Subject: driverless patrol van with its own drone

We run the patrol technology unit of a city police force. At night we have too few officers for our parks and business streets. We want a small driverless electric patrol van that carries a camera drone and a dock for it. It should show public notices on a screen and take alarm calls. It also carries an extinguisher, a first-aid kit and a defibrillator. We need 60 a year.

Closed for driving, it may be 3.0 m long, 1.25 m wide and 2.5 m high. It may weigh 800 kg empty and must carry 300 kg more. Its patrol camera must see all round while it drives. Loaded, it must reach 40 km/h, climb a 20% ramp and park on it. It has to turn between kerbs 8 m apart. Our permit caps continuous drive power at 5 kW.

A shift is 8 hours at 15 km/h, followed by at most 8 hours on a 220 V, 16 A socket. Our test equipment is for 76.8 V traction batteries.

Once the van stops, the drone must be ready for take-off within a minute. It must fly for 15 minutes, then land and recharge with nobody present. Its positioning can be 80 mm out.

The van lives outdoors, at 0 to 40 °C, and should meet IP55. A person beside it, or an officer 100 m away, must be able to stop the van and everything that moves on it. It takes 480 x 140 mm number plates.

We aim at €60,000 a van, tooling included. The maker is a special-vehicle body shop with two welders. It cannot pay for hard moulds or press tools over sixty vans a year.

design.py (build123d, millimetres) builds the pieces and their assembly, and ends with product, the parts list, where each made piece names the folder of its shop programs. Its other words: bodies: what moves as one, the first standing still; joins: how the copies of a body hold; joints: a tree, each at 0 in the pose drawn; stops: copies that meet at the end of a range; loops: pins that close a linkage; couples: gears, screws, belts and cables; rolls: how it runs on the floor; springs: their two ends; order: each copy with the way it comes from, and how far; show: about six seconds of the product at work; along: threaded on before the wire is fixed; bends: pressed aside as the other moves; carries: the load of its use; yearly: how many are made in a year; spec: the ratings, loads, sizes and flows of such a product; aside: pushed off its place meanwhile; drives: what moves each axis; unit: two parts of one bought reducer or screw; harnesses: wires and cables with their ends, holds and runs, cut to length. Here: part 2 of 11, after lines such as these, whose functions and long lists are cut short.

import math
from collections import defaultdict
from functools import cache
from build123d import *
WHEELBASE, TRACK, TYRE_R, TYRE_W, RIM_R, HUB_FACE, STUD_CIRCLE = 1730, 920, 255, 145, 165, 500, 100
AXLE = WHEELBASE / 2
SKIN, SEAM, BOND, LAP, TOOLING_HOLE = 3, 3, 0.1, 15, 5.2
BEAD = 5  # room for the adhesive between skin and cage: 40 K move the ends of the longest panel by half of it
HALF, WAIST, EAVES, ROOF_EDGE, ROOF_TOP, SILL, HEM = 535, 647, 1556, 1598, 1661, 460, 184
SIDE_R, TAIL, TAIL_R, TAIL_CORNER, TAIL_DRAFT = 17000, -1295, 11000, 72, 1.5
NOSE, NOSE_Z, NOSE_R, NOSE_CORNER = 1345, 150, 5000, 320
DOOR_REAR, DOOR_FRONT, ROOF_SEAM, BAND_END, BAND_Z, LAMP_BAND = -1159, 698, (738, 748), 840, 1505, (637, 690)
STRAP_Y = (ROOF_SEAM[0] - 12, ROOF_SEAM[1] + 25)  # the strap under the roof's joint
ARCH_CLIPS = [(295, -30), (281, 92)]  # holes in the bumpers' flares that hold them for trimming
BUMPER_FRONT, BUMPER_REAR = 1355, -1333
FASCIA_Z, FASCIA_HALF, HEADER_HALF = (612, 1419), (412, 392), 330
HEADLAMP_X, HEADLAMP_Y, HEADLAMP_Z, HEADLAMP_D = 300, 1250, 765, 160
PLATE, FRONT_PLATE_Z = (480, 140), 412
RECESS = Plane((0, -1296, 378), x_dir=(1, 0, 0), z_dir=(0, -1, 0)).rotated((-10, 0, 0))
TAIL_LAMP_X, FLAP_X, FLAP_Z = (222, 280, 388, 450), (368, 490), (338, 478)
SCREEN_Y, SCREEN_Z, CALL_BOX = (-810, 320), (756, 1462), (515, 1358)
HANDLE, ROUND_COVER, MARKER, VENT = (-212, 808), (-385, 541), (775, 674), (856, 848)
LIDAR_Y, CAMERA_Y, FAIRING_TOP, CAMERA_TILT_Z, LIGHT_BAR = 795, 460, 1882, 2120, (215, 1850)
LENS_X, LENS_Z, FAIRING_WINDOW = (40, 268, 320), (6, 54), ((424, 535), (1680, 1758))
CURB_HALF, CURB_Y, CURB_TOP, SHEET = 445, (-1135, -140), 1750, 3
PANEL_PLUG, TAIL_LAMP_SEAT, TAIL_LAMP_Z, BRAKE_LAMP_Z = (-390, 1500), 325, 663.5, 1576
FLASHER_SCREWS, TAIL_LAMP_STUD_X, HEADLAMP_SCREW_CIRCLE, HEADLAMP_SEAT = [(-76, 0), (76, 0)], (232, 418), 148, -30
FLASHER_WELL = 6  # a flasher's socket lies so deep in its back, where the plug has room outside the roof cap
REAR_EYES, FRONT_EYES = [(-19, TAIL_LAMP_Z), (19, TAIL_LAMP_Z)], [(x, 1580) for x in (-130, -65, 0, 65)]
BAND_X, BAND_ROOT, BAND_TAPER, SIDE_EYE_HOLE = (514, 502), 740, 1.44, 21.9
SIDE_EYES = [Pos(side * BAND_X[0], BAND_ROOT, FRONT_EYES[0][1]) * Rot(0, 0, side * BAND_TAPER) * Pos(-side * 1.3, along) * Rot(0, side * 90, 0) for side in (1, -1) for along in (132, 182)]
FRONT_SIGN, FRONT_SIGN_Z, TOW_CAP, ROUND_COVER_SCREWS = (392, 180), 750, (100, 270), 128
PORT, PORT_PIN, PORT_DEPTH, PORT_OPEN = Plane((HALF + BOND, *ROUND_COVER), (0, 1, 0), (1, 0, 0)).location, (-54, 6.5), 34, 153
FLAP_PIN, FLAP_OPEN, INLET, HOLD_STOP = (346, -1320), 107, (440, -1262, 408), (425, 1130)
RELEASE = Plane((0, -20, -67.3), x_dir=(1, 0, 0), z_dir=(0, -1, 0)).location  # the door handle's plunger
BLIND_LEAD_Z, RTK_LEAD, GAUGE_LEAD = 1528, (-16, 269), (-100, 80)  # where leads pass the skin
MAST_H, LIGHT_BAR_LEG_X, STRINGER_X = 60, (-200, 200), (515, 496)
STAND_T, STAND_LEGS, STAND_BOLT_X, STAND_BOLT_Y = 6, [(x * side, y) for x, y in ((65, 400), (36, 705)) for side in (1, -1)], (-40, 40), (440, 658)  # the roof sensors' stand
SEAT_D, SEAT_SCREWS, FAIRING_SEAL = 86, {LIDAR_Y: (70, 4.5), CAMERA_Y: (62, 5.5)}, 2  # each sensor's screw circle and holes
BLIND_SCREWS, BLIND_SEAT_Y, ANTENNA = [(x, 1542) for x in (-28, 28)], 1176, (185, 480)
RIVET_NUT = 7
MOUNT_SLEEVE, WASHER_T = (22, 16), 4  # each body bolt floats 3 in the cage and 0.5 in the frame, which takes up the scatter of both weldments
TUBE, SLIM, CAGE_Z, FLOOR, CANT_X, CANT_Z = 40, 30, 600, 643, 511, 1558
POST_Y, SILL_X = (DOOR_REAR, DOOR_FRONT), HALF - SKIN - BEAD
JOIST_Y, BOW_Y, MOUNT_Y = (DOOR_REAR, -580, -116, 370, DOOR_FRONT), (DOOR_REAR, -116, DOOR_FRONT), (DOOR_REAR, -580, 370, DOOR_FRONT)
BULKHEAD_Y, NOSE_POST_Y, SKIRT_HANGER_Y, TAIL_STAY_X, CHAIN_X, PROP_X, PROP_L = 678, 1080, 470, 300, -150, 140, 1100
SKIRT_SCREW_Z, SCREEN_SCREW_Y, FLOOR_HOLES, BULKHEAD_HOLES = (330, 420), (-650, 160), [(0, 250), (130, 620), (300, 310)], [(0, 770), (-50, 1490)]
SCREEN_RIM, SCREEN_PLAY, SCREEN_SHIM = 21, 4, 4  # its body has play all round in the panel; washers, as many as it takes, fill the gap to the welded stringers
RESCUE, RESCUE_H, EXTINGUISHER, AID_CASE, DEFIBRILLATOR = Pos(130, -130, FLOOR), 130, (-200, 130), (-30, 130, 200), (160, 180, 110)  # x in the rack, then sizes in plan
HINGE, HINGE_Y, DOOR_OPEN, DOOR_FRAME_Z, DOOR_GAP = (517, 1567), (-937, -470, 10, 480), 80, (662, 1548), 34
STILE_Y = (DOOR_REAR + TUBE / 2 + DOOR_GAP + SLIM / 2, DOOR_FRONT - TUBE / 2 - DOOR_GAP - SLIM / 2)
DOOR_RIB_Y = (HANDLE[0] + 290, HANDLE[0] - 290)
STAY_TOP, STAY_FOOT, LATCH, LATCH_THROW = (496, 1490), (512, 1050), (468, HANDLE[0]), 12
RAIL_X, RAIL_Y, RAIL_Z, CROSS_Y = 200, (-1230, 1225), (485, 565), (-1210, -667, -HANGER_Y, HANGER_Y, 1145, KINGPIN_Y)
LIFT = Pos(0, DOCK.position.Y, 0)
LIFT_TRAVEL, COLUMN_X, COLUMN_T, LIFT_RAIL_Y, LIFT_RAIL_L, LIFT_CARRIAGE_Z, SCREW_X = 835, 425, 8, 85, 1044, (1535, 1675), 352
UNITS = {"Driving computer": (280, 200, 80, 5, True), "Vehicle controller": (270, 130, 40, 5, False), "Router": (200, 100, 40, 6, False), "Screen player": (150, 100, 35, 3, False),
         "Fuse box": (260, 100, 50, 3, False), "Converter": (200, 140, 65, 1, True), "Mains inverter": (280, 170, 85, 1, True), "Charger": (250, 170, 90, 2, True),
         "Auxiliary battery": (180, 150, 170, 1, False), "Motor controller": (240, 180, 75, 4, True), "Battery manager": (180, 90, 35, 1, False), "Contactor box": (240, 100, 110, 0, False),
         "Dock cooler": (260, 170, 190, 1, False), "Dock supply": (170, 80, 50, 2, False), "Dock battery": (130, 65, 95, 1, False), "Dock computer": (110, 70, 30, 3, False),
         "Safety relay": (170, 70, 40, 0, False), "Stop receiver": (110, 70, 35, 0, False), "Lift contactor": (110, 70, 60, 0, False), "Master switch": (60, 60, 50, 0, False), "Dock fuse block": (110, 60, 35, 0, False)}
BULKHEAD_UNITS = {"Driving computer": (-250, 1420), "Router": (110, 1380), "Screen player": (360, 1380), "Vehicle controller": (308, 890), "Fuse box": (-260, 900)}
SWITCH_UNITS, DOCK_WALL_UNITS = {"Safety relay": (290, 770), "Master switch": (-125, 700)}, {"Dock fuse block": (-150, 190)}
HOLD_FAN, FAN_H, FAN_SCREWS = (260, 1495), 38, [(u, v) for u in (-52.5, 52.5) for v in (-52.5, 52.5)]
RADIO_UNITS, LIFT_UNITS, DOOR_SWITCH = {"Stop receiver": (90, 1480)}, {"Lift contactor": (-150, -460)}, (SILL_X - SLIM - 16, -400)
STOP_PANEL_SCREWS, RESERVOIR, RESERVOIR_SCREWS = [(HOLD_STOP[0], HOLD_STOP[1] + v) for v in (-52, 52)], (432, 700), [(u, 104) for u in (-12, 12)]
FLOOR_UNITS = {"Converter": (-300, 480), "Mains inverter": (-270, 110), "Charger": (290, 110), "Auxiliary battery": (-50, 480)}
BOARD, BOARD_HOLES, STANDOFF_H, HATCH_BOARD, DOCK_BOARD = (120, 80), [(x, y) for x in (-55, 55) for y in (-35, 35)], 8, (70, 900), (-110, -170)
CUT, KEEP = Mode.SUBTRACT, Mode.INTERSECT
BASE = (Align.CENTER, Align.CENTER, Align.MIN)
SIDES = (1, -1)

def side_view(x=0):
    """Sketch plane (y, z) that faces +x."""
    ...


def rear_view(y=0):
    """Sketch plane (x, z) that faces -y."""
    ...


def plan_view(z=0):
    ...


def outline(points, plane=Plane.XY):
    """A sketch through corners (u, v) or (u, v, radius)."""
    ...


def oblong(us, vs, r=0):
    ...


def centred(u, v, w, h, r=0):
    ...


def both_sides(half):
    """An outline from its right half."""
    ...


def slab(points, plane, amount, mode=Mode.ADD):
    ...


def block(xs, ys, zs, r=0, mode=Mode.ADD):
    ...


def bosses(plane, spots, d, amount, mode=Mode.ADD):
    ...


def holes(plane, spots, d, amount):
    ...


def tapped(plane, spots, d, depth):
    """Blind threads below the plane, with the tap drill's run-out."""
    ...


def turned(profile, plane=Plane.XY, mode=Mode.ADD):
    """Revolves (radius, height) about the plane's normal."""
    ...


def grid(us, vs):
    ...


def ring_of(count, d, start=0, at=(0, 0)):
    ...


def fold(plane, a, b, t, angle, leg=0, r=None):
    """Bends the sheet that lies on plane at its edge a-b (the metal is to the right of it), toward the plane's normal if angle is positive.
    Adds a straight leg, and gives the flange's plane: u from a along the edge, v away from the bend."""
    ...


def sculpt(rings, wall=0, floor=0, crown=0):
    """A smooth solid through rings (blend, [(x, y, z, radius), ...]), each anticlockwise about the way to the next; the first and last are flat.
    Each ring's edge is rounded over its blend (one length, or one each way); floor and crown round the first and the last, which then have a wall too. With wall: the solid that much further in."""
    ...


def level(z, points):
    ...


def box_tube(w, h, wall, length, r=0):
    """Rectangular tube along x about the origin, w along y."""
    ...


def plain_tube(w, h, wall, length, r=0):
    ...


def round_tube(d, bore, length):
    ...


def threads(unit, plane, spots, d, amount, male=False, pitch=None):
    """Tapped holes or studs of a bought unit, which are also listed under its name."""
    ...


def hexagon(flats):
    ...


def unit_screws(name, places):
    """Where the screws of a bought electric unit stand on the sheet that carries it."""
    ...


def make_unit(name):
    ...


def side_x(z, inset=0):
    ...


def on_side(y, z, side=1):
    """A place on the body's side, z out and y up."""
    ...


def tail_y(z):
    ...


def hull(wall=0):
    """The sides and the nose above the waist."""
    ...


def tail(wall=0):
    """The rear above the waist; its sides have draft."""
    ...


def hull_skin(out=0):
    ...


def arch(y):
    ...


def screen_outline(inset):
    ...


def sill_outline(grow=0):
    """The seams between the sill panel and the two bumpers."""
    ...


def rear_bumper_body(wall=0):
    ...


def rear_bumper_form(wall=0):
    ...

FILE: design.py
def make_rear_bumper():
    with BuildPart() as bumper:
        add(rear_bumper_form())
        add(rear_bumper_form(SKIN), mode=CUT)
        block((-600, 600), (-1400, -1000), (HEM + 16, LAMP_BAND[0] - 2), mode=KEEP)
        slab(sill_outline(SEAM), side_view(-600), 1200, CUT)
        arch(-AXLE)
        slab(oblong(FLAP_X, FLAP_Z, 30), rear_view(-1220), 200, CUT)
        holes(rear_view(-1270), grid((-200, 200), [RECESS.origin.Z]), TOOLING_HOLE, 45)  # under the number plate
        for at in PLATE_LAMPS:
            holes(Plane(at), [(0, 0)], 6.6, -6)
        holes(side_view(-600), [(-AXLE - u, TYRE_R + v) for u, v in ARCH_CLIPS], TOOLING_HOLE, 1200)
        for side, k in grid(SIDES, range(6)):  # air slots beside the number plate
            slab(centred(side * (271 - 1.5 * k), 330 + 17 * k, 50 - 3 * k, 7, 3.2), rear_view(-1270), 45, CUT)
    return bumper.part


def make_charge_flap():
    with BuildPart() as flap:
        add(rear_bumper_body())
        add(rear_bumper_body(SKIN), mode=CUT)
        slab(oblong((FLAP_X[0] + SEAM, FLAP_X[1] - SEAM), (FLAP_Z[0] + SEAM, FLAP_Z[1] - SEAM), 27), rear_view(-1220), 200, KEEP)
    return flap.part


@cache
def roof_form(wall=0):
    rows = [(0, ROOF_EDGE - 20, 512, -1262, 1272, 78, 310), ((13, 38), ROOF_EDGE + 38, 504.75, -1254, 1252, 75, 305), (0, ROOF_TOP, 462, -1165, 1120, 60, 250)]  # blend, z, half width, tail, brow, their radii
    return sculpt([(blend, level(z, both_sides([(half, tail, r0), (half, brow, r1)]))) for blend, z, half, tail, brow, r0, r1 in rows], wall, crown=12)


def roof_sheet(ys, under=0):
    add(roof_form(under))
    add(roof_form(under + SKIN), mode=CUT)
    block((-600, 600), ys, (ROOF_EDGE + BEAD, 1700), mode=KEEP)


def make_roof_cap():
    with BuildPart() as cap:
        roof_sheet((-1400, ROOF_SEAM[0]))
        block((-CURB_HALF - 2, CURB_HALF + 2), (CURB_Y[0] - 2, CURB_Y[1] + 2), (1600, 1700), 5, CUT)
        block((-95, 95), (370, 726), (1640, 1680), 15, CUT)  # for the sensors' stand and cables
        holes(plan_view(1640), grid(LIGHT_BAR_LEG_X, (LIGHT_BAR[0] - 20, LIGHT_BAR[0] + 20)), 6.6, 40)
        holes(plan_view(1640), [(0, LIGHT_BAR[0])], 20, 40)
        for at in FLASHERS:
            holes(Plane(at), [(0, 0)], 8, -8)
            holes(Plane(at), FLASHER_SCREWS, 2.3, -8)
    return cap.part


def make_brow():
    with BuildPart() as brow:
        roof_sheet((ROOF_SEAM[1], 1400))
    return brow.part


def make_roof_seam():
    """Sealant between roof cap and brow, on a release tape over the strap: 40 K move the joint by 2.2, under a quarter of its width."""
    with BuildPart() as seam:
        roof_sheet(ROOF_SEAM)
    return seam.part


def make_seam_strap():
    """Bonded under the roof cap's edge. The brow laps it by 25 and slides on it."""
    with BuildPart() as strap:
        roof_sheet(STRAP_Y, SKIN + BOND)
    return strap.part


@cache
def sensor_band_form(wall=0):
    rows = [(0, BAND_Z - 30, 1135, 320), (6, 1562, 1215, 290), (0, 1640, 1222, 285)]  # blend, z, front, corner radius
    return sculpt([(blend, level(z, both_sides([(BAND_X[0], BAND_ROOT, 5), (BAND_X[1], front, r)]))) for blend, z, front, r in rows], wall)


def make_sensor_band():
    with BuildPart() as band:
        add(sensor_band_form())
        add(sensor_band_form(SKIN), mode=CUT)
        block((-600, 600), (BAND_END + 2, 1400), (BAND_Z + 1, ROOF_EDGE + BEAD - 0.5), mode=KEEP)  # its ends are square
        holes(rear_view(1300), FRONT_EYES, 22, 150)
        holes(rear_view(1300), [(0, BLIND_LEAD_Z)], 16, 150)
        holes(rear_view(1300), BLIND_SCREWS, 12, 150)
        for at in SIDE_EYES:
            holes(Plane(at).offset(5), [(0, 0)], SIDE_EYE_HOLE, -15)
        for side, k in grid(SIDES, range(12)):  # loudspeaker grille
            slab(centred(0, 0, 7, 40, 3.2), Plane(rear_view(1300).location * Pos(side * (80 + 16 * k), 1534) * Rot(0, 0, side * 35)), 200, CUT)
    return band.part


@cache
def fairing_form(wall=0):
    """The lidar's cone, which runs back into the camera's pedestal and its shoulders."""
    def plan(z, back, half, front, neck, cone, tip):
        return level(z, both_sides([(half, back, 45), (half, front, 60), (neck, 640, 15), (cone, 740, cone * 0.8), (cone * 0.8, tip, cone * 0.75)]))
    return sculpt([(0, plan(ROOF_TOP - 20, 285, 290, 560, 180, 215, 1100)), (20, plan(1700, 292, 278, 555, 150, 178, 1025)), (12, plan(1762, 300, 262, 550, 122, 146, 972)),
                   (12, plan(1790, 325, 150, 548, 100, 130, 948)), (0, plan(FAIRING_TOP, 345, 112, 545, 52, 80, 876))], wall, crown=14)


def make_sensor_fairing():
    with BuildPart() as fairing:
        add(fairing_form())
        add(fairing_form(SKIN), mode=CUT)
        block((-400, 400), (200, 1200), (ROOF_TOP + FAIRING_SEAL, 1900), mode=KEEP)
        holes(plan_view(1860), grid([0], SEAT_SCREWS), SEAT_D + 1, 40)
        (y0, y1), (z0, z1) = FAIRING_WINDOW
        holes(side_view(240), [(y0 + 44, (z0 + z1) / 2)], 50, 80)  # under the dark panel
    return fairing.part


def make_fairing_panel():
    """The dark, unpainted panel over the window in the right shoulder; the van's antennas lie behind it, under the fairing."""
    (y0, y1), (z0, z1) = FAIRING_WINDOW
    with BuildPart() as panel:
        add(fairing_form(-BOND - 3.5))
        add(fairing_form(-BOND), mode=CUT)
        slab([(y0 + 8, z0, 3), (y1 + 6, z0, 3), (y1 - 4, z1, 3), (y0, z1, 3)], side_view(220), 100, KEEP)
    return panel.part


def make_fairing_seal():
    """Sponge tape under the fairing's edge, squeezed by a third."""
    with BuildPart() as seal:
        add(fairing_form())
        add(fairing_form(SKIN), mode=CUT)
        block((-400, 400), (200, 1200), (ROOF_TOP - 1, ROOF_TOP + FAIRING_SEAL), mode=KEEP)
    return seal.part


# Lamps, sensors and other bought fittings in the skin; each is bedded in sealant

def make_panel_plug():
    with BuildPart() as plug:
        add(tail(-1))
        add(tail(SKIN - 1), mode=CUT)
        bosses(rear_view(-1200), [PANEL_PLUG], 49.8, 150, KEEP)
    return plug.part


@cache
def make_tail_lamp():
    """Stop and tail section, with the back that carries the other two lenses."""
    with BuildPart() as lamp:
        slab(oblong(TAIL_LAMP_X[::3], (-25, 25), 4), rear_view(TAIL - BOND), 2)
        slab(oblong(TAIL_LAMP_X[1:3], (-25, 25)), rear_view(TAIL - BOND), 10)
        slab(centred(TAIL_LAMP_SEAT, 0, 159.7, 25.7, 5), rear_view(TAIL + 22), 23)
        threads("tail lamp", rear_view(TAIL - BOND), grid(TAIL_LAMP_STUD_X, [0]), 4, -12, male=True)
        for x in range(TAIL_LAMP_X[1] + 18, TAIL_LAMP_X[2], 18):
            slab(centred(x, 0, 1.5, 50), rear_view(TAIL - 9), 3, CUT)
    return lamp.part


def lamp_lens(xs):
    with BuildPart() as lens:
        slab(oblong(xs, (-25, 25), 4), rear_view(TAIL - BOND - 2), 8)
        for x in range(xs[0] + 20, xs[1] - 10, 20):
            slab(centred(x, 0, 1.5, 50), rear_view(TAIL - 9), 3, CUT)
    return lens.part


@cache
def make_reversing_lens():
    return lamp_lens(TAIL_LAMP_X[:2])


@cache
def make_indicator_lens():
    return lamp_lens(TAIL_LAMP_X[2:])


def make_brake_lamp():
    with BuildPart() as lamp:
        slab(centred(0, BRAKE_LAMP_Z, 386, 22, 10), rear_view(tail_y(BRAKE_LAMP_Z) - 1.2), 7)
        slab(centred(0, BRAKE_LAMP_Z, 359.7, 13.7, 5), rear_view(tail_y(BRAKE_LAMP_Z) + 15), 18)
    return lamp.part


def make_reflector():
    with BuildPart() as reflector:
        slab(centred(0, 0, 280, 30, 14), plan_view(9), 10)
        fillet(reflector.faces().sort_by(Axis.Z)[-1].edges(), 4)
        slab(centred(0, 6, 250, 16, 6), Plane.XY, 9)
    return reflector.part


@cache
def make_plate_lamp():
    with BuildPart() as lamp:
        slab(centred(0, 0, 80, 14, 3), Plane.XY, 4)
        bosses(Plane.XY, [(0, 0)], 6, -15)
    return lamp.part


@cache
def make_number_plate():
    with BuildPart() as plate:
        slab(centred(0, 0, *PLATE, 10), Plane.XY, 2)  # GA 36 plate size
    return plate.part


@cache
def make_eye():
    """Surround camera in a 22 mm hole."""
    with BuildPart() as eye:
        turned([(0, -16), (10.9, -16), (10.9, 1.5), (14, 1.5), (13, 5), (7, 6), (6, 4), (0, 5.5)])
    return eye.part


@cache
def make_headlamp():
    with BuildPart() as lamp:
        turned([(0, -90), (40, -90), (67.9, -60), (67.9, 0), (60, 0), (58, 3), (34, 9), (32, 6), (27, 6), (19, 14, 12), (0, 15)])
        turned([(60, HEADLAMP_SEAT - 3), (79, HEADLAMP_SEAT - 3), (79, HEADLAMP_SEAT), (60, HEADLAMP_SEAT)])
        holes(plan_view(HEADLAMP_SEAT), ring_of(4, HEADLAMP_SCREW_CIRCLE, 45), 3.2, -3)
    return lamp.part


@cache
def make_right_lamp_bezel():
    back = Plane((HEADLAMP_X, HEADLAMP_Y + HEADLAMP_SEAT, HEADLAMP_Z), (0, 0, 1), (0, 1, 0))
    with BuildPart() as bezel:
        turned([(68, 0), (HEADLAMP_D / 2 - BOND, 0), (HEADLAMP_D / 2 - BOND, 120), (74, 120), (74, 36), (68, 30)], back)
        holes(back, ring_of(4, HEADLAMP_SCREW_CIRCLE, 45), 2.3, 10)
        add(hull(-SKIN - 2), mode=KEEP)
    return bezel.part


def make_left_lamp_bezel():
    with BuildPart() as bezel:
        mirror(make_right_lamp_bezel(), Plane.YZ)
    return bezel.part


def make_charge_pocket():
    """Behind the flap."""
    xs, zs = (FLAP_PIN[0] - 8, FLAP_X[1] + 6), (FLAP_Z[0] - 9, FLAP_Z[1] + 9)
    with BuildPart() as pocket:
        block(xs, (-1400, INLET[1] + 3), zs)
        add(rear_bumper_body(SKIN + BOND), mode=KEEP)
        block((0, xs[1] - 4), (-1400, INLET[1]), (zs[0] + 6, zs[1] - 6), mode=CUT)
        holes(plan_view(zs[0]), [FLAP_PIN], 4.3, zs[1] - zs[0])
        holes(rear_view(INLET[1] + 3), [INLET[::2]], 50.2, 3)
    return pocket.part


def make_flap_hinge():
    """A gooseneck about the pin."""
    skin, half = BUMPER_REAR + SKIN + BOND - FLAP_PIN[1], (FLAP_Z[1] - FLAP_Z[0]) / 2 + 1.3
    with BuildPart() as hinge:
        Cylinder(39, 40)
        Hole(35)
        block((-2, 50), (skin, 50), (-20, 20), mode=KEEP)
        block((-2, 2), (0, 37), (-20, 20))
        block((33, 52), (skin, skin + 3), (-30, 30))
        Cylinder(5, 2 * half)
        Hole(2.15)
    return hinge.part


def make_flap_bolt():
    with BuildPart() as bolt:
        slab(hexagon(7), Plane.XY, 2.8)
        threads("flap bolt", Plane.XY, [(0, 0)], 4, -165, male=True)
    return bolt.part


@cache
def make_flap_washer():
    return round_tube(10, 4.2, 2)


def make_charge_inlet():
    with BuildPart() as inlet:
        turned([(0, -30), (25, -30), (25, 0), (32, 0), (32, 4), (28, 4), (28, 18), (24, 18), (24, -6), (0, -6)])
        bosses(plan_view(-6), ring_of(3, 22, 90), 6, 18)
        threads("inlet", plan_view(-3), [(0, 0)], 50, -12, male=True)
    return inlet.part


def make_inlet_nut():
    with BuildPart() as nut:
        slab(hexagon(60), Plane.XY, 8)
        threads("inlet nut", Plane.XY, [(0, 0)], 50, 8)
    return nut.part


def make_front_sign():
    with BuildPart() as sign:
        slab(centred(0, FRONT_SIGN_Z, *FRONT_SIGN), rear_view(1400), 140)
        add(hull_skin(2 * (SKIN + BOND)), mode=KEEP)
    return sign.part


def make_tow_cap():
    with BuildPart() as cap:
        slab(centred(*TOW_CAP, 51.7, 51.7, 12), rear_view(BUMPER_FRONT - 2), -6)
    return cap.part


def make_screen():
    with BuildPart() as screen:
        slab(oblong(SCREEN_Y, SCREEN_Z, 4), side_view(-560), 100)
        add(hull_skin(SKIN + BOND), mode=KEEP)
        slab(screen_outline(SCREEN_RIM), side_view(-560), 105)
        add(hull(-SKIN - BOND + 0.5), mode=KEEP)
        slab([(-side_x(z) + 1 - out, z) for z, out in ((SCREEN_Z[0] + 45, 0), (SCREEN_Z[1] - 40, 0), (SCREEN_Z[1] - 40, 20), (SCREEN_Z[0] + 45, 20))], rear_view(SCREEN_Y[1] - 35), SCREEN_Y[1] - SCREEN_Y[0] - 70, CUT)
        threads("screen", plan_view(SCREEN_Z[0] + SCREEN_RIM), grid([-STRINGER_X[0]], SCREEN_SCREW_Y), 6, 14)
        threads("screen", plan_view(SCREEN_Z[1] - SCREEN_RIM), grid([-STRINGER_X[1]], SCREEN_SCREW_Y), 6, -14)
    return screen.part


def make_call_box():
    with BuildPart() as box:
        slab(centred(0, 0, 100, 196, 10), plan_view(BOND), 18)
        fillet(box.faces().sort_by(Axis.Z)[-1].edges(), 3)
        slab(centred(0, 0, 69, 157, 6), plan_view(-25), 26)
        slab(centred(0, 72, 62, 28, 8), plan_view(16), 5, CUT)  # camera window
        bosses(plan_view(16), [(0, 72), (-22, -55), (22, -55)], 18, 4)  # lens, call and alarm buttons
        holes(plan_view(16), grid((-16, 0, 16), (10, 22, 34)), 4, 5)
    return box.part


def make_door_handle():
    with BuildPart() as dish:
        slab(centred(0, 0, 190, 112, 14), plan_view(BOND), 3)
        slab(centred(0, 0, 169, 90, 10), plan_view(-26), 27)
        slab(centred(0, 0, 160, 82, 8), plan_view(-22), 30, CUT)
        block((52, 80), (0, 41), (-22, 2))
        bosses(plan_view(2), [(66, 20)], 16, 2)  # key barrel
        block((-20, 20), (-20, 20), (-76, -26))  # lock case
        threads("handle", Plane(RELEASE), [(0, 0)], 6, -14)
    return dish.part


def make_handle_paddle():
    with BuildPart() as paddle:
        block((-76, 50), (-2, 38), (-2, 3), 3)
        block((-70, 44), (26, 38), (-22, -2))
    return paddle.part


def make_port_flange():
    """A bought service inlet, about the middle of its seat, x forward: a flange, and behind it a closed cup with an M12 socket on the chassis' CAN. The inside is"""
    pin, proud = PORT_PIN
    with BuildPart() as port:
        turned([(0, -PORT_DEPTH), (48, -PORT_DEPTH), (51, 0), (75, 0), (75, 4, 2), (60, 6), (58.5, 6), (58.5, 3), (48.5, 3), (45.5, 3 - PORT_DEPTH), (0, 3 - PORT_DEPTH)])
        holes(Plane.XY, ring_of(4, ROUND_COVER_SCREWS, 45), 4.5, 6)
        holes(plan_view(SKIN), ring_of(4, ROUND_COVER_SCREWS, 45), 8.4, 4)
        turned([(5.5, 3 - PORT_DEPTH), (9, 3 - PORT_DEPTH), (9, 17 - PORT_DEPTH), (5.5, 17 - PORT_DEPTH)])
        for side in SIDES:
            block((pin - 3, pin + 3), sorted((side * 12.1, side * 18)), (2, proud))
            bosses(rear_view(side * 12.1), [PORT_PIN], 6, -side * 5.9)
        bosses(rear_view(13), [PORT_PIN], 2.5, 26)
    return port.part


def make_port_lid():
    """Its sprung lid, hinged at the rear. Under a ridge its face rises toward the finger lip at the front."""
    with BuildPart() as lid:
        turned([(0, 3), (58, 3), (57, 8.5, 2), (0, 8.5)])
        with BuildPart():
            turned([(0, 8), (56, 8), (53, 19), (0, 19)])
            slab([(-56, 8), (57, 8), (57, 18.5)], rear_view(60), 120, KEEP)
            slab([(30, 8), (22, 19), (-50, 19), (-56, 8)], side_view(-60), 120, KEEP)
        block((48, 60), (-20, 14), (2, 9), 3, CUT)
        block((-60, PORT_PIN[0] + 3.3), (-60, 60), (0, 12), mode=CUT)
        bosses(rear_view(12), [PORT_PIN], 6, 24)
        block((PORT_PIN[0], PORT_PIN[0] + 6), (-12, 12), (4, 8.5))
        holes(rear_view(12), [PORT_PIN], 2.6, 24)
    return lid.part


@cache
def make_rub_strip():
    with BuildPart() as strip:
        slab(centred(0, 0, DOOR_FRONT - DOOR_REAR - 2 * SEAM, 48, 2), Plane.XY, 2)
    return strip.part


@cache
def make_rub_strip_end():
    with BuildPart() as strip:
        slab([(DOOR_FRONT + SEAM - MARKER[0], -24), (100, -24, 18), (100, 24, 18), (DOOR_FRONT + SEAM - MARKER[0], 24)], Plane.XY, 2)
        Hole(11)
    return strip.part


@cache
def make_side_marker():
    with BuildPart() as lamp:
        turned([(0, -20), (10.8, -20), (10.8, 0), (18, 0), (16, 11, 9), (0, 13)])
    return lamp.part


@cache
def make_flasher():
    with BuildPart() as lamp:
        slab(centred(0, 0, 164, 14, 5), Plane.XY, 1)  # gasket
        slab(centred(0, 0, 170, 28, 11), plan_view(1), 5)
        slab(centred(0, 0, 136, 22, 8), plan_view(6), 8)
        fillet(lamp.faces().sort_by(Axis.Z)[-1].edges(), 4)
        slab(centred(0, 0, 15, 8, 1), Plane.XY, FLASHER_WELL, CUT)
        holes(Plane.XY, FLASHER_SCREWS, 3.2, 6)
        holes(plan_view(4), FLASHER_SCREWS, 6.5, 2)
    return lamp.part


def make_blind_spot_lidar():
    with BuildPart() as lidar:
        block((-40, 40), (1150, 1232), (1526, 1552), 12)
        turned([(0, -30), (27, -30, 26), (27, 0), (0, 0)], Plane((0, 1202, 1526)))
        add(sensor_band_form(-BOND), mode=CUT)
        bosses(rear_view(BLIND_SEAT_Y), BLIND_SCREWS, 10, -40)
        threads("blind spot lidar", rear_view(BLIND_SEAT_Y), BLIND_SCREWS, 5, -12)
    return lidar.part


def make_lidar():
    with BuildPart() as lidar:
        turned([(0, 0), (52, 0), (52, 10), (50, 11), (50, 61), (52, 62), (52, 72), (0, 72)])
        threads("lidar", Plane.XY, ring_of(3, 70, 90), 4, 8)
    return lidar.part


def make_lidar_shade():
    with BuildPart() as shade:
        turned([(0, 0), (102, 0), (102, 5, 3), (60, 9, 100), (0, 9)])
    return shade.part


def make_camera_mast():
    with BuildPart() as mast:
        turned([(20, 0), (40, 0), (40, MAST_H - 8), (72, MAST_H - 8), (72, MAST_H), (20, MAST_H)])
        tapped(Plane.XY.rotated((0, 180, 0)), ring_of(3, 62, 90), 5, 14)
        holes(plan_view(MAST_H), ring_of(4, 120, 45), 6.6, -8)
    return mast.part


def make_camera_base():
    with BuildPart() as base:
        turned([(0, 0), (84, 0), (84, 88, 6), (78, 96), (20, 96), (20, 60), (0, 60)])
        threads("camera", Plane.XY, ring_of(4, 120, 45), 6, 12)
    return base.part


def make_camera_fork():
    """About the tilt axis."""
    foot = FAIRING_TOP + MAST_H + 96.1 - CAMERA_TILT_Z
    with BuildPart() as fork:
        turned([(0, foot - 36), (19.95, foot - 36), (19.95, foot), (76, foot), (66, foot + 28, 20), (82, -12, 50), (78, 50, 45), (0, 60)])
        block((-45, 45), (-100, 100), (-78, 100), mode=CUT)
        holes(side_view(-62), [(0, 0)], 24, 124)
    return fork.part


def make_camera_head():
    with BuildPart() as head:
        bosses(side_view(-44.9), [(0, 0)], 142, 89.8)
        fillet(head.edges().filter_by(GeomType.CIRCLE), 12)
        bosses(side_view(-60), [(0, 0)], 23.9, 120)
        bosses(rear_view(0), [(0, 0)], 72, -68)
        holes(rear_view(62), [(0, 0)], 58, -20)  # lens hood
        slab(centred(0, 50, 50, 14, 4), rear_view(80), 40, CUT)  # infrared lamp
    return head.part


def make_camera_window():
    with BuildPart() as window:
        bosses(rear_view(62), [(0, 0)], 57.8, -3)
    return window.part


def make_light_bar():
    """Its white spine, siren and foot."""
    with BuildPart() as bar:
        block((-305, 305), (-70, 70), (-14, LENS_Z[0]), 40)
        block((-LENS_X[0], LENS_X[0]), (-70, 70), LENS_Z)
        block((-250, 250), (-20, 60), (LENS_Z[1], LENS_Z[1] + 16), 12)
        block((-235, 235), (-55, 55), (-76, -14), 12)
        for x in LIGHT_BAR_LEG_X:
            threads("light bar", plan_view(-76), [(x, -20), (x, 20)], 6, 15)
    return bar.part


@cache
def make_beacon_lens():
    """With the seam of its end cap, and flutes across the end."""
    (inner, seam, outer), (low, high) = LENS_X, LENS_Z
    with BuildPart() as lens:
        slab([(inner, -78), (outer, -78, 45), (outer, 78, 45), (inner, 78)], plan_view(low), high - low)
        fillet([e for e in lens.edges().group_by(Axis.Z)[-1] if e.center().X > inner + 1], 7)
        with BuildPart(mode=CUT):
            block((seam - 1, seam + 1), (-80, 80), (low, high))
            block((seam - 1, seam + 1), (-76.5, 76.5), (low, high - 4), mode=CUT)
        for y in range(-30, 31, 12):
            block((outer - 1, outer), (y - 1.5, y + 1.5), (low + 4, high - 9), mode=CUT)
    return lens.part


@cache
def make_light_bar_leg():
    """A channel between the roof and the light bar."""
    high = LIGHT_BAR[1] - 76 - ROOF_TOP
    with BuildPart() as leg:
        slab(oblong((-18, 24), (-40, 40)), Plane.XY, SHEET)
        web = fold(Plane.XY, (24, 40), (24, -40), SHEET, 90, high - 4 * SHEET)
        fold(web, (0, high - 4 * SHEET), (80, high - 4 * SHEET), SHEET, 90, 42)
        holes(Plane.XY, [(0, -20), (0, 20)], 6.6, high)
    return leg.part


# Cage: 6063 tube, TIG-welded in a jig with the floor, the bulkhead and the curb

SILL_Y = (DOOR_REAR - TUBE / 2, DOOR_FRONT + TUBE / 2)
NOSE_STAY_Y, TAIL_STAY_Y = BUMPER_FRONT - SKIN - BEAD - 1.5 * TUBE, BUMPER_REAR + SKIN + BEAD + 1.5 * TUBE
HOUSE_BEAM_L, HOUSE_FRONT, PANEL_RIB_Z = 320, AXLE + 194 + 215 * math.cos(math.radians(55)), (760, 1100, 1440)
BEAD_X = (SILL_X, SILL_X + BEAD - BOND)
TAIL_FORMER_Z, BAND_FORMER_Y, BOW_Z, BUMPER_FORMER_Z = ROOF_EDGE - 14, 1209.8, FRONT_PLATE_Z - TUBE / 2 - 5, 500
EARTH_STUDS, DOCK_EARTH, PANEL_EARTH, DRAINS = [(-20, 110), (55, 110)], (10, -130), (-90, 185), grid((-340, 340), (-1040, -420))
HINGE_SCREWS, REAR_PAD_Z = grid((-16, 16), [HINGE[1] + 17]), CAGE_Z - SILL_Y[0] + TAIL_STAY_Y


@cache
def make_sill():
    return plain_tube(TUBE, TUBE, 3, SILL_Y[1] - SILL_Y[0])


@cache
def make_joist():
    with BuildPart() as joist:
        box_tube(TUBE, TUBE, 3, 2 * (SILL_X - TUBE))
        holes(plan_view(TUBE / 2), grid((-RAIL_X, RAIL_X), [0]), MOUNT_SLEEVE[0], -TUBE)
    return joist.part


@cache
def make_joist_sleeve():
    return round_tube(*MOUNT_SLEEVE, TUBE)


@cache
def make_heavy_washer():
    return round_tube(25, 10.5, WASHER_T)


@cache
def make_crush_sleeve():
    return round_tube(12, 9, TUBE)


def along_side(section, z0, z1, mode=Mode.ADD):
    """Sweeps a section, drawn in plan at the waist, along the curve of the body's side; z0 and z1 lie on the cage's outer face."""
    axis, (start, end) = Axis((HALF - SIDE_R, 0, WAIST), (0, -1, 0)), (math.degrees(math.asin((z - WAIST) / (SIDE_R - SKIN - BEAD))) for z in (z0, z1))
    revolve(outline(section, plan_view(WAIST)).rotate(axis, start), axis, end - start, mode=mode)


def rolled_tube(wide, z0, z1):
    with BuildPart() as tube:
        for wall, mode in ((0, Mode.ADD), (2, CUT)):
            along_side(centred(SILL_X - SLIM / 2, 0, SLIM - 2 * wall, wide - 2 * wall), z0, z1, mode)
    return tube.part


@cache
def make_post():
    with BuildPart() as post:
        add(rolled_tube(TUBE, CAGE_Z + TUBE, CANT_Z))
        holes(rear_view(TUBE / 2), [STAY_TOP], 12, TUBE)
    return post.part


CANT_Y = (SILL_Y[0], BAND_END)


def make_left_cant_rail():
    return plain_tube(TUBE, TUBE, 3, CANT_Y[1] - CANT_Y[0])


def make_right_cant_rail():
    with BuildPart() as rail:
        box_tube(TUBE, TUBE, 3, CANT_Y[1] - CANT_Y[0])
        holes(rear_view(3 - TUBE / 2), [(y + u - sum(CANT_Y) / 2, z - CANT_Z - TUBE / 2) for y in HINGE_Y for u, z in HINGE_SCREWS], RIVET_NUT, 3)
    return rail.part


@cache
def make_roof_bow():
    return plain_tube(TUBE, TUBE, 3, 2 * (CANT_X - TUBE))


@cache
def make_roof_prop():
    """Carries the roof under the sensors."""
    return plain_tube(TUBE, ROOF_TOP - SKIN - BEAD - ROOF_EDGE, 2, PROP_L)


@cache
def make_upright():
    return plain_tube(TUBE, TUBE, 3, CANT_Z - CAGE_Z - TUBE)


def make_nose_beam():
    return plain_tube(TUBE, TUBE, 3, NOSE_STAY_Y + TUBE / 2 - SILL_Y[1])


def make_brow_beam():
    return plain_tube(TUBE, TUBE, 3, NOSE_POST_Y + TUBE / 2 - SILL_Y[1])


@cache
def make_nose_stay():
    return plain_tube(TUBE, TUBE, 3, CAGE_Z - FRONT_PLATE_Z + TUBE / 2)


@cache
def make_tail_stay():
    return plain_tube(TUBE, TUBE, 3, CAGE_Z - REAR_PAD_Z + TUBE / 2)


def make_rear_bumper_pad():
    return plain_tube(TUBE, TUBE, 3, 760)


@cache
def make_skirt_hanger():
    with BuildPart() as hanger:
        box_tube(TUBE, TUBE, 3, 300)
        holes(rear_view(TUBE / 2), [(z - CAGE_Z + 150, 0) for z in SKIRT_SCREW_Z], RIVET_NUT, TUBE)
    return hanger.part


@cache
def make_skirt_bracket():
    """Angle along z, bonded to the skirt; its heel is at the origin."""
    half = (SKIRT_SCREW_Z[1] - SKIRT_SCREW_Z[0]) / 2
    with BuildPart() as bracket:
        slab([(0, 0), (30, 0), (30, 3), (3, 3), (3, 30), (0, 30)], plan_view(-half - 15), 2 * half + 30)
        holes(rear_view(3), grid([TUBE / 2], (-half, half)), 5.5, 3)
    return bracket.part


def make_header_former():
    with BuildPart() as former:
        slab(oblong((NOSE_POST_Y + TUBE / 2, 1300), (FASCIA_Z[1] - LAP, BAND_Z)), side_view(-4), 8)
        bosses(side_view(-4), [(NOSE - NOSE_R, NOSE_Z)], 2 * (NOSE_R - SKIN - BOND), 8, KEEP)
    return former.part


def make_band_former():
    """Butts on the brow beam and backs the sensor band."""
    with BuildPart() as former:
        slab(oblong((-200, 200), (NOSE_POST_Y + TUBE / 2, BAND_FORMER_Y)), plan_view(ROOF_EDGE - 4), 6)
    return former.part


def make_tail_former():
    """Butts on the rear bow. Its flange stands up a bead's thickness inside the eaves band."""
    z = TAIL_FORMER_Z + 10.5
    lean = math.asin((z - WAIST) / TAIL_R)
    edge = tail_y(z) - (z - TAIL_FORMER_Z - 2 * SHEET) * math.tan(lean) + (SKIN + BEAD + 2 * SHEET) / math.cos(lean)
    with BuildPart() as former:
        slab(oblong((-400, 400), (edge, SILL_Y[0])), plan_view(TAIL_FORMER_Z), SHEET)
        fold(plan_view(TAIL_FORMER_Z), (400, edge), (-400, edge), SHEET, 90 + math.degrees(lean), 13)
    return former.part


def bumper_former_y(x):
    return BUMPER_FRONT - SKIN - BEAD - max(0, x - 130) / 18

def make_bumper_former():
    """Butts on the nose stay and backs the front bumper out to its corners."""
    with BuildPart() as former:
        slab(both_sides([(260, NOSE_STAY_Y + TUBE / 2), *[(x, bumper_former_y(x)) for x in (260, 160, 100)]]), plan_view(BUMPER_FORMER_Z), 6)
    return former.part


def bow_plate(gap, z, thick, mode=Mode.ADD):
    inset = SKIN + gap
    slab(both_sides([(HALF + 3 - inset, 800), (HALF - 9 - inset, BUMPER_FRONT - 22 - inset, 261 - gap), (230, BUMPER_FRONT - 5.6 - inset)]), plan_view(z), thick, mode)
    slab(both_sides([(600, 700), (600, HOUSE_FRONT), (400, HOUSE_FRONT), (290, NOSE_STAY_Y - TUBE / 2, 100)]), plan_view(z), thick, CUT)


def make_bumper_bow():
    """From wheel house to wheel house under the nose stay: its edge lies in the bead that holds the bumper's corners and wings."""
    with BuildPart() as bow:
        bow_plate(BEAD, BOW_Z, 5)
    return bow.part


def make_bow_bead():
    with BuildPart() as bead:
        bow_plate(BOND, BOW_Z - BEAD, 5 + 2 * BEAD)
        bow_plate(2 * BEAD, BOW_Z - BEAD, 5 + 2 * BEAD, CUT)
        bow_plate(BEAD, BOW_Z, 5, CUT)
    return bead.part


@cache
def make_wheel_house_beam():
    return plain_tube(TUBE, TUBE, 3, HOUSE_BEAM_L)


@cache
def make_rear_panel_rib():
    return plain_tube(SLIM, SLIM, 2, 840)


@cache
def make_bead(long, wide, thick=BEAD):
    """This and the next three: elastic adhesive, as it is pressed flat between cage and skin."""
    with BuildPart() as bead:
        Box(long, wide, thick - BOND, align=BASE)
    return bead.part


@cache
def make_post_bead():
    with BuildPart() as bead:
        along_side(oblong(BEAD_X, (-8, 8)), WAIST + 1, EAVES)
    return bead.part


@cache
def make_sill_bead():
    with BuildPart() as bead:
        block(BEAD_X, (POST_Y[0] + SEAM, POST_Y[1]), (-8, 8))
    return bead.part


def make_door_bead():
    with BuildPart() as bead:
        for y in (*STILE_Y, *DOOR_RIB_Y):
            along_side(oblong(BEAD_X, (y - 8, y + 8)), DOOR_FRAME_Z[0] + 23, DOOR_FRAME_Z[1] - 23)
        for z in (DOOR_FRAME_Z[0] + 7, DOOR_FRAME_Z[1] - 23):
            along_side(oblong(BEAD_X, (STILE_Y[0] - 8, STILE_Y[1] + 8)), z, z + 16)
    return bead.part


def make_eaves_seal():
    """Sealant between the screen panel's top edge and the cant rail."""
    with BuildPart() as seal:
        block((-CANT_X, 7 - CANT_X), POST_Y, (EAVES, CANT_Z))
    return seal.part


def make_fairing_doubler():
    """The top of the sensors' welded stand, which is bolted to the cage from inside the hold. The fairing only hangs on it, and lifts off with it."""
    under = plan_view(FAIRING_TOP - SKIN - STAND_T)
    with BuildPart() as doubler:
        slab(both_sides([(94, 363, 30), (94, 535, 40), (34, 635, 20), (60, 745, 60), (48, 852, 44)]), under, STAND_T)
        for y, (circle, d) in SEAT_SCREWS.items():
            holes(under, [(0, y)], 44, STAND_T)
            holes(under, ring_of(3, circle, 90, (0, y)), d, STAND_T)
    return doubler.part


@cache
def make_sensor_seat():
    """Lies in a hole of the fairing, so that a sensor is screwed down metal on metal. It fits the lidar, and turned round the mast."""
    with BuildPart() as seat:
        add(round_tube(SEAT_D, 44, SKIN))
        for start, (circle, d) in zip((90, 270), SEAT_SCREWS.values()):
            holes(Plane.XY, ring_of(3, circle, start), d, SKIN)
    return seat.part


@cache
def make_stand_leg():
    return plain_tube(25, 25, 3, FAIRING_TOP - SKIN - 2 * STAND_T - ROOF_EDGE)


def make_stand_base():
    under = plan_view(ROOF_EDGE)
    with BuildPart() as base:
        slab(both_sides([(85, 380, 10), (56, 722, 5)]), under, STAND_T)
        slab(centred(0, 550, 80, 170, 20), under, STAND_T, CUT)
        holes(under, grid(STAND_BOLT_X, STAND_BOLT_Y), 6, STAND_T)
        holes(under, ring_of(3, SEAT_SCREWS[CAMERA_Y][0], 90, (0, CAMERA_Y))[1:], 8, STAND_T)  # a long key reaches the mast's screws through these
    return base.part


@cache
def make_stand_bearer():
    with BuildPart() as bar:
        block((-PROP_X - TUBE / 2, PROP_X + TUBE / 2), (-TUBE / 2, TUBE / 2), (-12, 0))
        holes(Plane.XY, grid(STAND_BOLT_X, [0]), 7.5, -12)
    return bar.part


def make_camera_bar():
    """Hangs from the band former and holds the four front cameras in line."""
    face = rear_view(1210)
    with BuildPart() as bar:
        slab(oblong((FRONT_EYES[0][0] - 24, FRONT_EYES[-1][0] + 24), (1563, ROOF_EDGE - 4)), face, 6)
        for x, z in FRONT_EYES:
            slab(oblong((x - 11, x + 11), (z - 11, z + 40), 10.9), face, 6, CUT)
    return bar.part


@cache
def make_lidar_lug():
    """Two hang from the band former; the blind spot lidar is screwed to them through the band. About the screw."""
    with BuildPart() as lug:
        block((-8, 8), (-10, 0), (-8, ROOF_EDGE - 4 - BLIND_SCREWS[0][1]))
        holes(rear_view(), [(0, 0)], 5.5, 10)
    return lug.part


@cache
def make_roof_antenna():
    """Under the fairing's plastic shoulder; its lead leaves toward -x."""
    with BuildPart() as antenna:
        turned([(0, 0), (40, 0), (38, 24, 8), (0, 24)])
    return antenna.part


@cache
def make_roof_doubler():
    """Bonded under the roof at each leg of the light bar."""
    with BuildPart() as doubler:
        slab(oblong((-35, 195), (-120, 120), 30), Plane.XY, SHEET)
        holes(Plane.XY, [(0, -20), (0, 20)], 6.6, SHEET)
    return doubler.part


@cache
def make_screen_stringer():
    with BuildPart() as stringer:
        box_tube(SLIM, SLIM, 2, DOOR_FRONT - DOOR_REAR - TUBE)
        holes(plan_view(SLIM / 2), [(y - sum(POST_Y) / 2, 0) for y in SCREEN_SCREW_Y], 12, -SLIM)
    return stringer.part


LATCH_SCREWS = grid([0], (-36, 36))


def make_floor():
    under = plan_view(FLOOR - SHEET)
    with BuildPart() as floor:
        slab(oblong((-495, 495), (DOOR_REAR - 15, DOOR_FRONT + 15), 5), under, SHEET)
        slab(centred(CHAIN_X, DOOR_REAR - 4, TUBE + 8, TUBE + 16, 3), under, SHEET, CUT)
        holes(under, grid((-RAIL_X, RAIL_X), MOUNT_Y), MOUNT_SLEEVE[1], SHEET)
        holes(under, [spot for name in FLOOR_UNITS for spot in unit_screws(name, FLOOR_UNITS)], RIVET_NUT, SHEET)
        holes(Plane(LIFT * under.location), LIFT_MOTOR_FEET + [(side * SCREW_X + x, y) for side in SIDES for x, y in BEVEL_FEET], RIVET_NUT, SHEET)
        holes(Plane(Pos(*LATCH) * under.location), LATCH_SCREWS, RIVET_NUT, SHEET)
        holes(under, unit_screws("Lift contactor", LIFT_UNITS) + [(DOOR_SWITCH[0] + u, DOOR_SWITCH[1] + v) for u, v in LATCH_SCREWS], RIVET_NUT, SHEET)
        holes(under, FLOOR_HOLES, 50, SHEET)
        holes(under, EARTH_STUDS, 5, SHEET)
        holes(under, DRAINS, 10, SHEET)  # for rain that falls through the open hatch
    return floor.part


def make_bulkhead():
    back = rear_view(BULKHEAD_Y + SHEET)
    with BuildPart() as bulkhead:
        slab(oblong((-468, 468), (FLOOR, CANT_Z)), back, SHEET)
        holes(back, [spot for name in BULKHEAD_UNITS for spot in unit_screws(name, BULKHEAD_UNITS)], RIVET_NUT, SHEET)
        holes(back, [(HATCH_BOARD[0] + u, HATCH_BOARD[1] + v) for u, v in BOARD_HOLES], 3, SHEET)
        holes(back, BULKHEAD_HOLES, 50, SHEET)
        for k in range(6):  # air comes in low through these and the quarter panels' slots, and the fan blows it out high
            slab(centred(-320, 724 + 18 * k, 220, 9, 4), back, SHEET, CUT)
        holes(back, [HOLD_FAN], 110, SHEET)
        holes(back, [(HOLD_FAN[0] + u, HOLD_FAN[1] + v) for u, v in FAN_SCREWS], 5.4, SHEET)  # for clinch nuts: the fan comes off from the hold
        holes(back, [spot for name in SWITCH_UNITS for spot in unit_screws(name, SWITCH_UNITS)], RIVET_NUT, SHEET)
        holes(back, unit_screws("Stop receiver", RADIO_UNITS) + STOP_PANEL_SCREWS + [(RESERVOIR[0] + u, RESERVOIR[1] + v) for u, v in RESERVOIR_SCREWS], RIVET_NUT, SHEET)
        holes(back, [HOLD_STOP], 60, SHEET)
        holes(back, [RESERVOIR], 20, SHEET)
    return bulkhead.part


def make_stop_panel():
    """Comes off into the hold with the stop button, its nut and its terminals."""
    with BuildPart() as panel:
        slab(centred(*HOLD_STOP, 80, 128, 8), Plane.XY, SHEET)
        holes(Plane.XY, [HOLD_STOP], 22.3, SHEET)  # IEC 60947-5-1 panel hole
        holes(Plane.XY, STOP_PANEL_SCREWS, 5.5, SHEET)
    return panel.part


def make_fluid_reservoir():
    """Just inside the side door, where it is read and filled. Its hose leaves along z and falls all the way to the brake unit."""
    with BuildPart() as reservoir:
        turned([(0, -8), (25, -8, 8), (25, 70, 6), (17, 70), (17, 76), (21, 76), (21, 90, 3), (0, 90)], Plane((0, 0, 75), (1, 0, 0), (0, 1, 0)))
        block((-20, 20), (45, 112), (0, 4), 5)
        block((-10, 10), (45, 62), (4, 55))
        bosses(plan_view(40), [(0, 0)], 8, 15)
        holes(Plane.XY, RESERVOIR_SCREWS, 5.5, 4)
    return reservoir.part


@cache
def make_grommet(hole):
    r = hole / 2
    with BuildPart() as grommet:
        turned([(r - 4, -3), (r, -3), (r + 2, 0), (r, 0), (r, SHEET), (r + 4, SHEET), (r + 4, SHEET + 3), (r - 4, SHEET + 3)])
    return grommet.part


@cache
def make_tie_mount():
    """The bundle runs along x."""
    with BuildPart() as mount:
        block((-10, 10), (-10, 10), (BOND / 2, 1.5), 2)
        block((-5, 5), (-4, 4), (1.5, MOUNT_HIGH))
        block((-2.8, 2.8), (-4, 4), (1.5, 3.5), mode=CUT)
    return mount.part


@cache
def make_wheel_house():
    top = plan_view(-2)
    with BuildPart() as house:
        slab(oblong((-85, 85), (-190, 190)), top, 2)
        for side in SIDES:
            slope = fold(top, (-85 * side, 190 * side), (85 * side, 190 * side), 2, -55, 215)
            fold(slope, (0, 215), (170, 215), 2, -35, 170)
    return house.part


def make_rescue_rack():
    top = plan_view(RESCUE_H - 2)
    with BuildPart() as rack:
        slab(oblong((-290, 290), (-116, 116)), top, 2)
        for side in SIDES:
            fold(top, (-290 * side, 116 * side), (290 * side, 116 * side), 2, -90, RESCUE_H - 4)
        holes(top, [(EXTINGUISHER[0], 0)], EXTINGUISHER[1] + 1, 2)
        for x, long, wide in (AID_CASE, DEFIBRILLATOR):
            slab(centred(x, 0, long + 1, wide + 1, 12), top, 2, CUT)
    return rack.part


def make_extinguisher():
    r = EXTINGUISHER[1] / 2
    with BuildPart() as bottle:
        turned([(0, 0), (r, 0, 8), (r, 390, 48), (15, 390), (15, 440), (0, 440)])
        slab([(-15, 420), (85, 405), (85, 413), (20, 432), (90, 465), (88, 472), (-15, 445)], rear_view(9), 18)
    return bottle.part


def carry_case(long, wide, high):
    with BuildPart() as case:
        block((-long / 2, long / 2), (-wide / 2, wide / 2), (0, high), 14)
        fillet(case.faces().sort_by(Axis.Z)[-1].edges(), 10)
        slab(centred(0, high, 100, 64, 14), rear_view(9), 18)
        slab(oblong((-38, 38), (high, high + 22), 6), rear_view(9), 18, CUT)
    return case.part


def make_first_aid_case():
    return carry_case(*AID_CASE[1:], 300)


def make_defibrillator():
    return carry_case(*DEFIBRILLATOR[1:], 260)


@cache
def make_motion_board():
    with BuildPart() as board:
        slab(centred(0, 0, *BOARD), Plane.XY, 1.6)
        holes(Plane.XY, BOARD_HOLES, 3.2, 1.6)
    return board.part


@cache
def make_standoff():
    with BuildPart() as standoff:
        slab(hexagon(5.5), Plane.XY, STANDOFF_H)
        threads("standoff", Plane.XY, [(0, 0)], 3, -5, male=True)
        threads("standoff", plan_view(STANDOFF_H), [(0, 0)], 3, -7)
    return standoff.part


def make_hold_fan():
    """With its finger guard; the impeller is left out"""
    with BuildPart() as fan:
        block((-60, 60), (-60, 60), (0, FAN_H), 6)
        holes(Plane.XY, [(0, 0)], 112, FAN_H - 2)
        for v in range(-48, 49, 8):
            slab(centred(0, v, 2 * math.sqrt(54 ** 2 - (abs(v) + 3) ** 2), 6), plan_view(FAN_H - 2), 2, CUT)
        Cylinder(22, FAN_H, align=BASE)
        holes(Plane.XY, FAN_SCREWS, 4.4, FAN_H)
    return fan.part


def make_master_switch():
    high = UNITS["Master switch"][2]
    with BuildPart() as switch:
        add(make_unit("Master switch"))
        bosses(plan_view(high), [(0, 0)], 44, 6)
        block((-22, 22), (-5, 5), (high, high + 22), 3)
    return switch.part


# Side door: hinged at the top, held up by two gas springs

DOOR_RAILS = [on_side(sum(STILE_Y) / 2, z) * Pos(0, 0, -SKIN - BEAD - SLIM / 2) for z in (DOOR_FRAME_Z[0] + SLIM / 2, DOOR_FRAME_Z[1] - SLIM / 2)]
STAY_L, LATCH_TOP = math.dist(STAY_TOP, STAY_FOOT), DOOR_FRAME_Z[0] + SLIM - 10
STAY_OPEN_L = ((Vector(STAY_FOOT) - Vector(HINGE)).rotate(Axis.Z, DOOR_OPEN) + Vector(HINGE) - Vector(STAY_TOP)).length


@cache
def make_door_stile():
    with BuildPart() as stile:
        add(rolled_tube(SLIM, *DOOR_FRAME_Z))
        holes(rear_view(SLIM / 2), [STAY_FOOT], 12, SLIM)
    return stile.part


@cache
def make_door_rail():
    return plain_tube(SLIM, SLIM, 2, STILE_Y[1] - STILE_Y[0] - SLIM)


def make_striker():
    """Its 25 degree lip presses the sprung bolt down as the door shuts."""
    with BuildPart() as striker:
        slab(oblong((-16, SILL_X - SLIM - LATCH[0] - 0.05), (-20, 20)), Plane.XY, 4)
        fold(Plane.XY, (-16, -20), (-16, 20), 4, 25, 26, r=6)
        slab(centred(0, 0, 11, 16, 5.4), Plane.XY, 4, CUT)
    return striker.part


@cache
def make_door_rib():
    return rolled_tube(SLIM, DOOR_FRAME_Z[0] + SLIM, DOOR_FRAME_Z[1] - SLIM - 0.4)
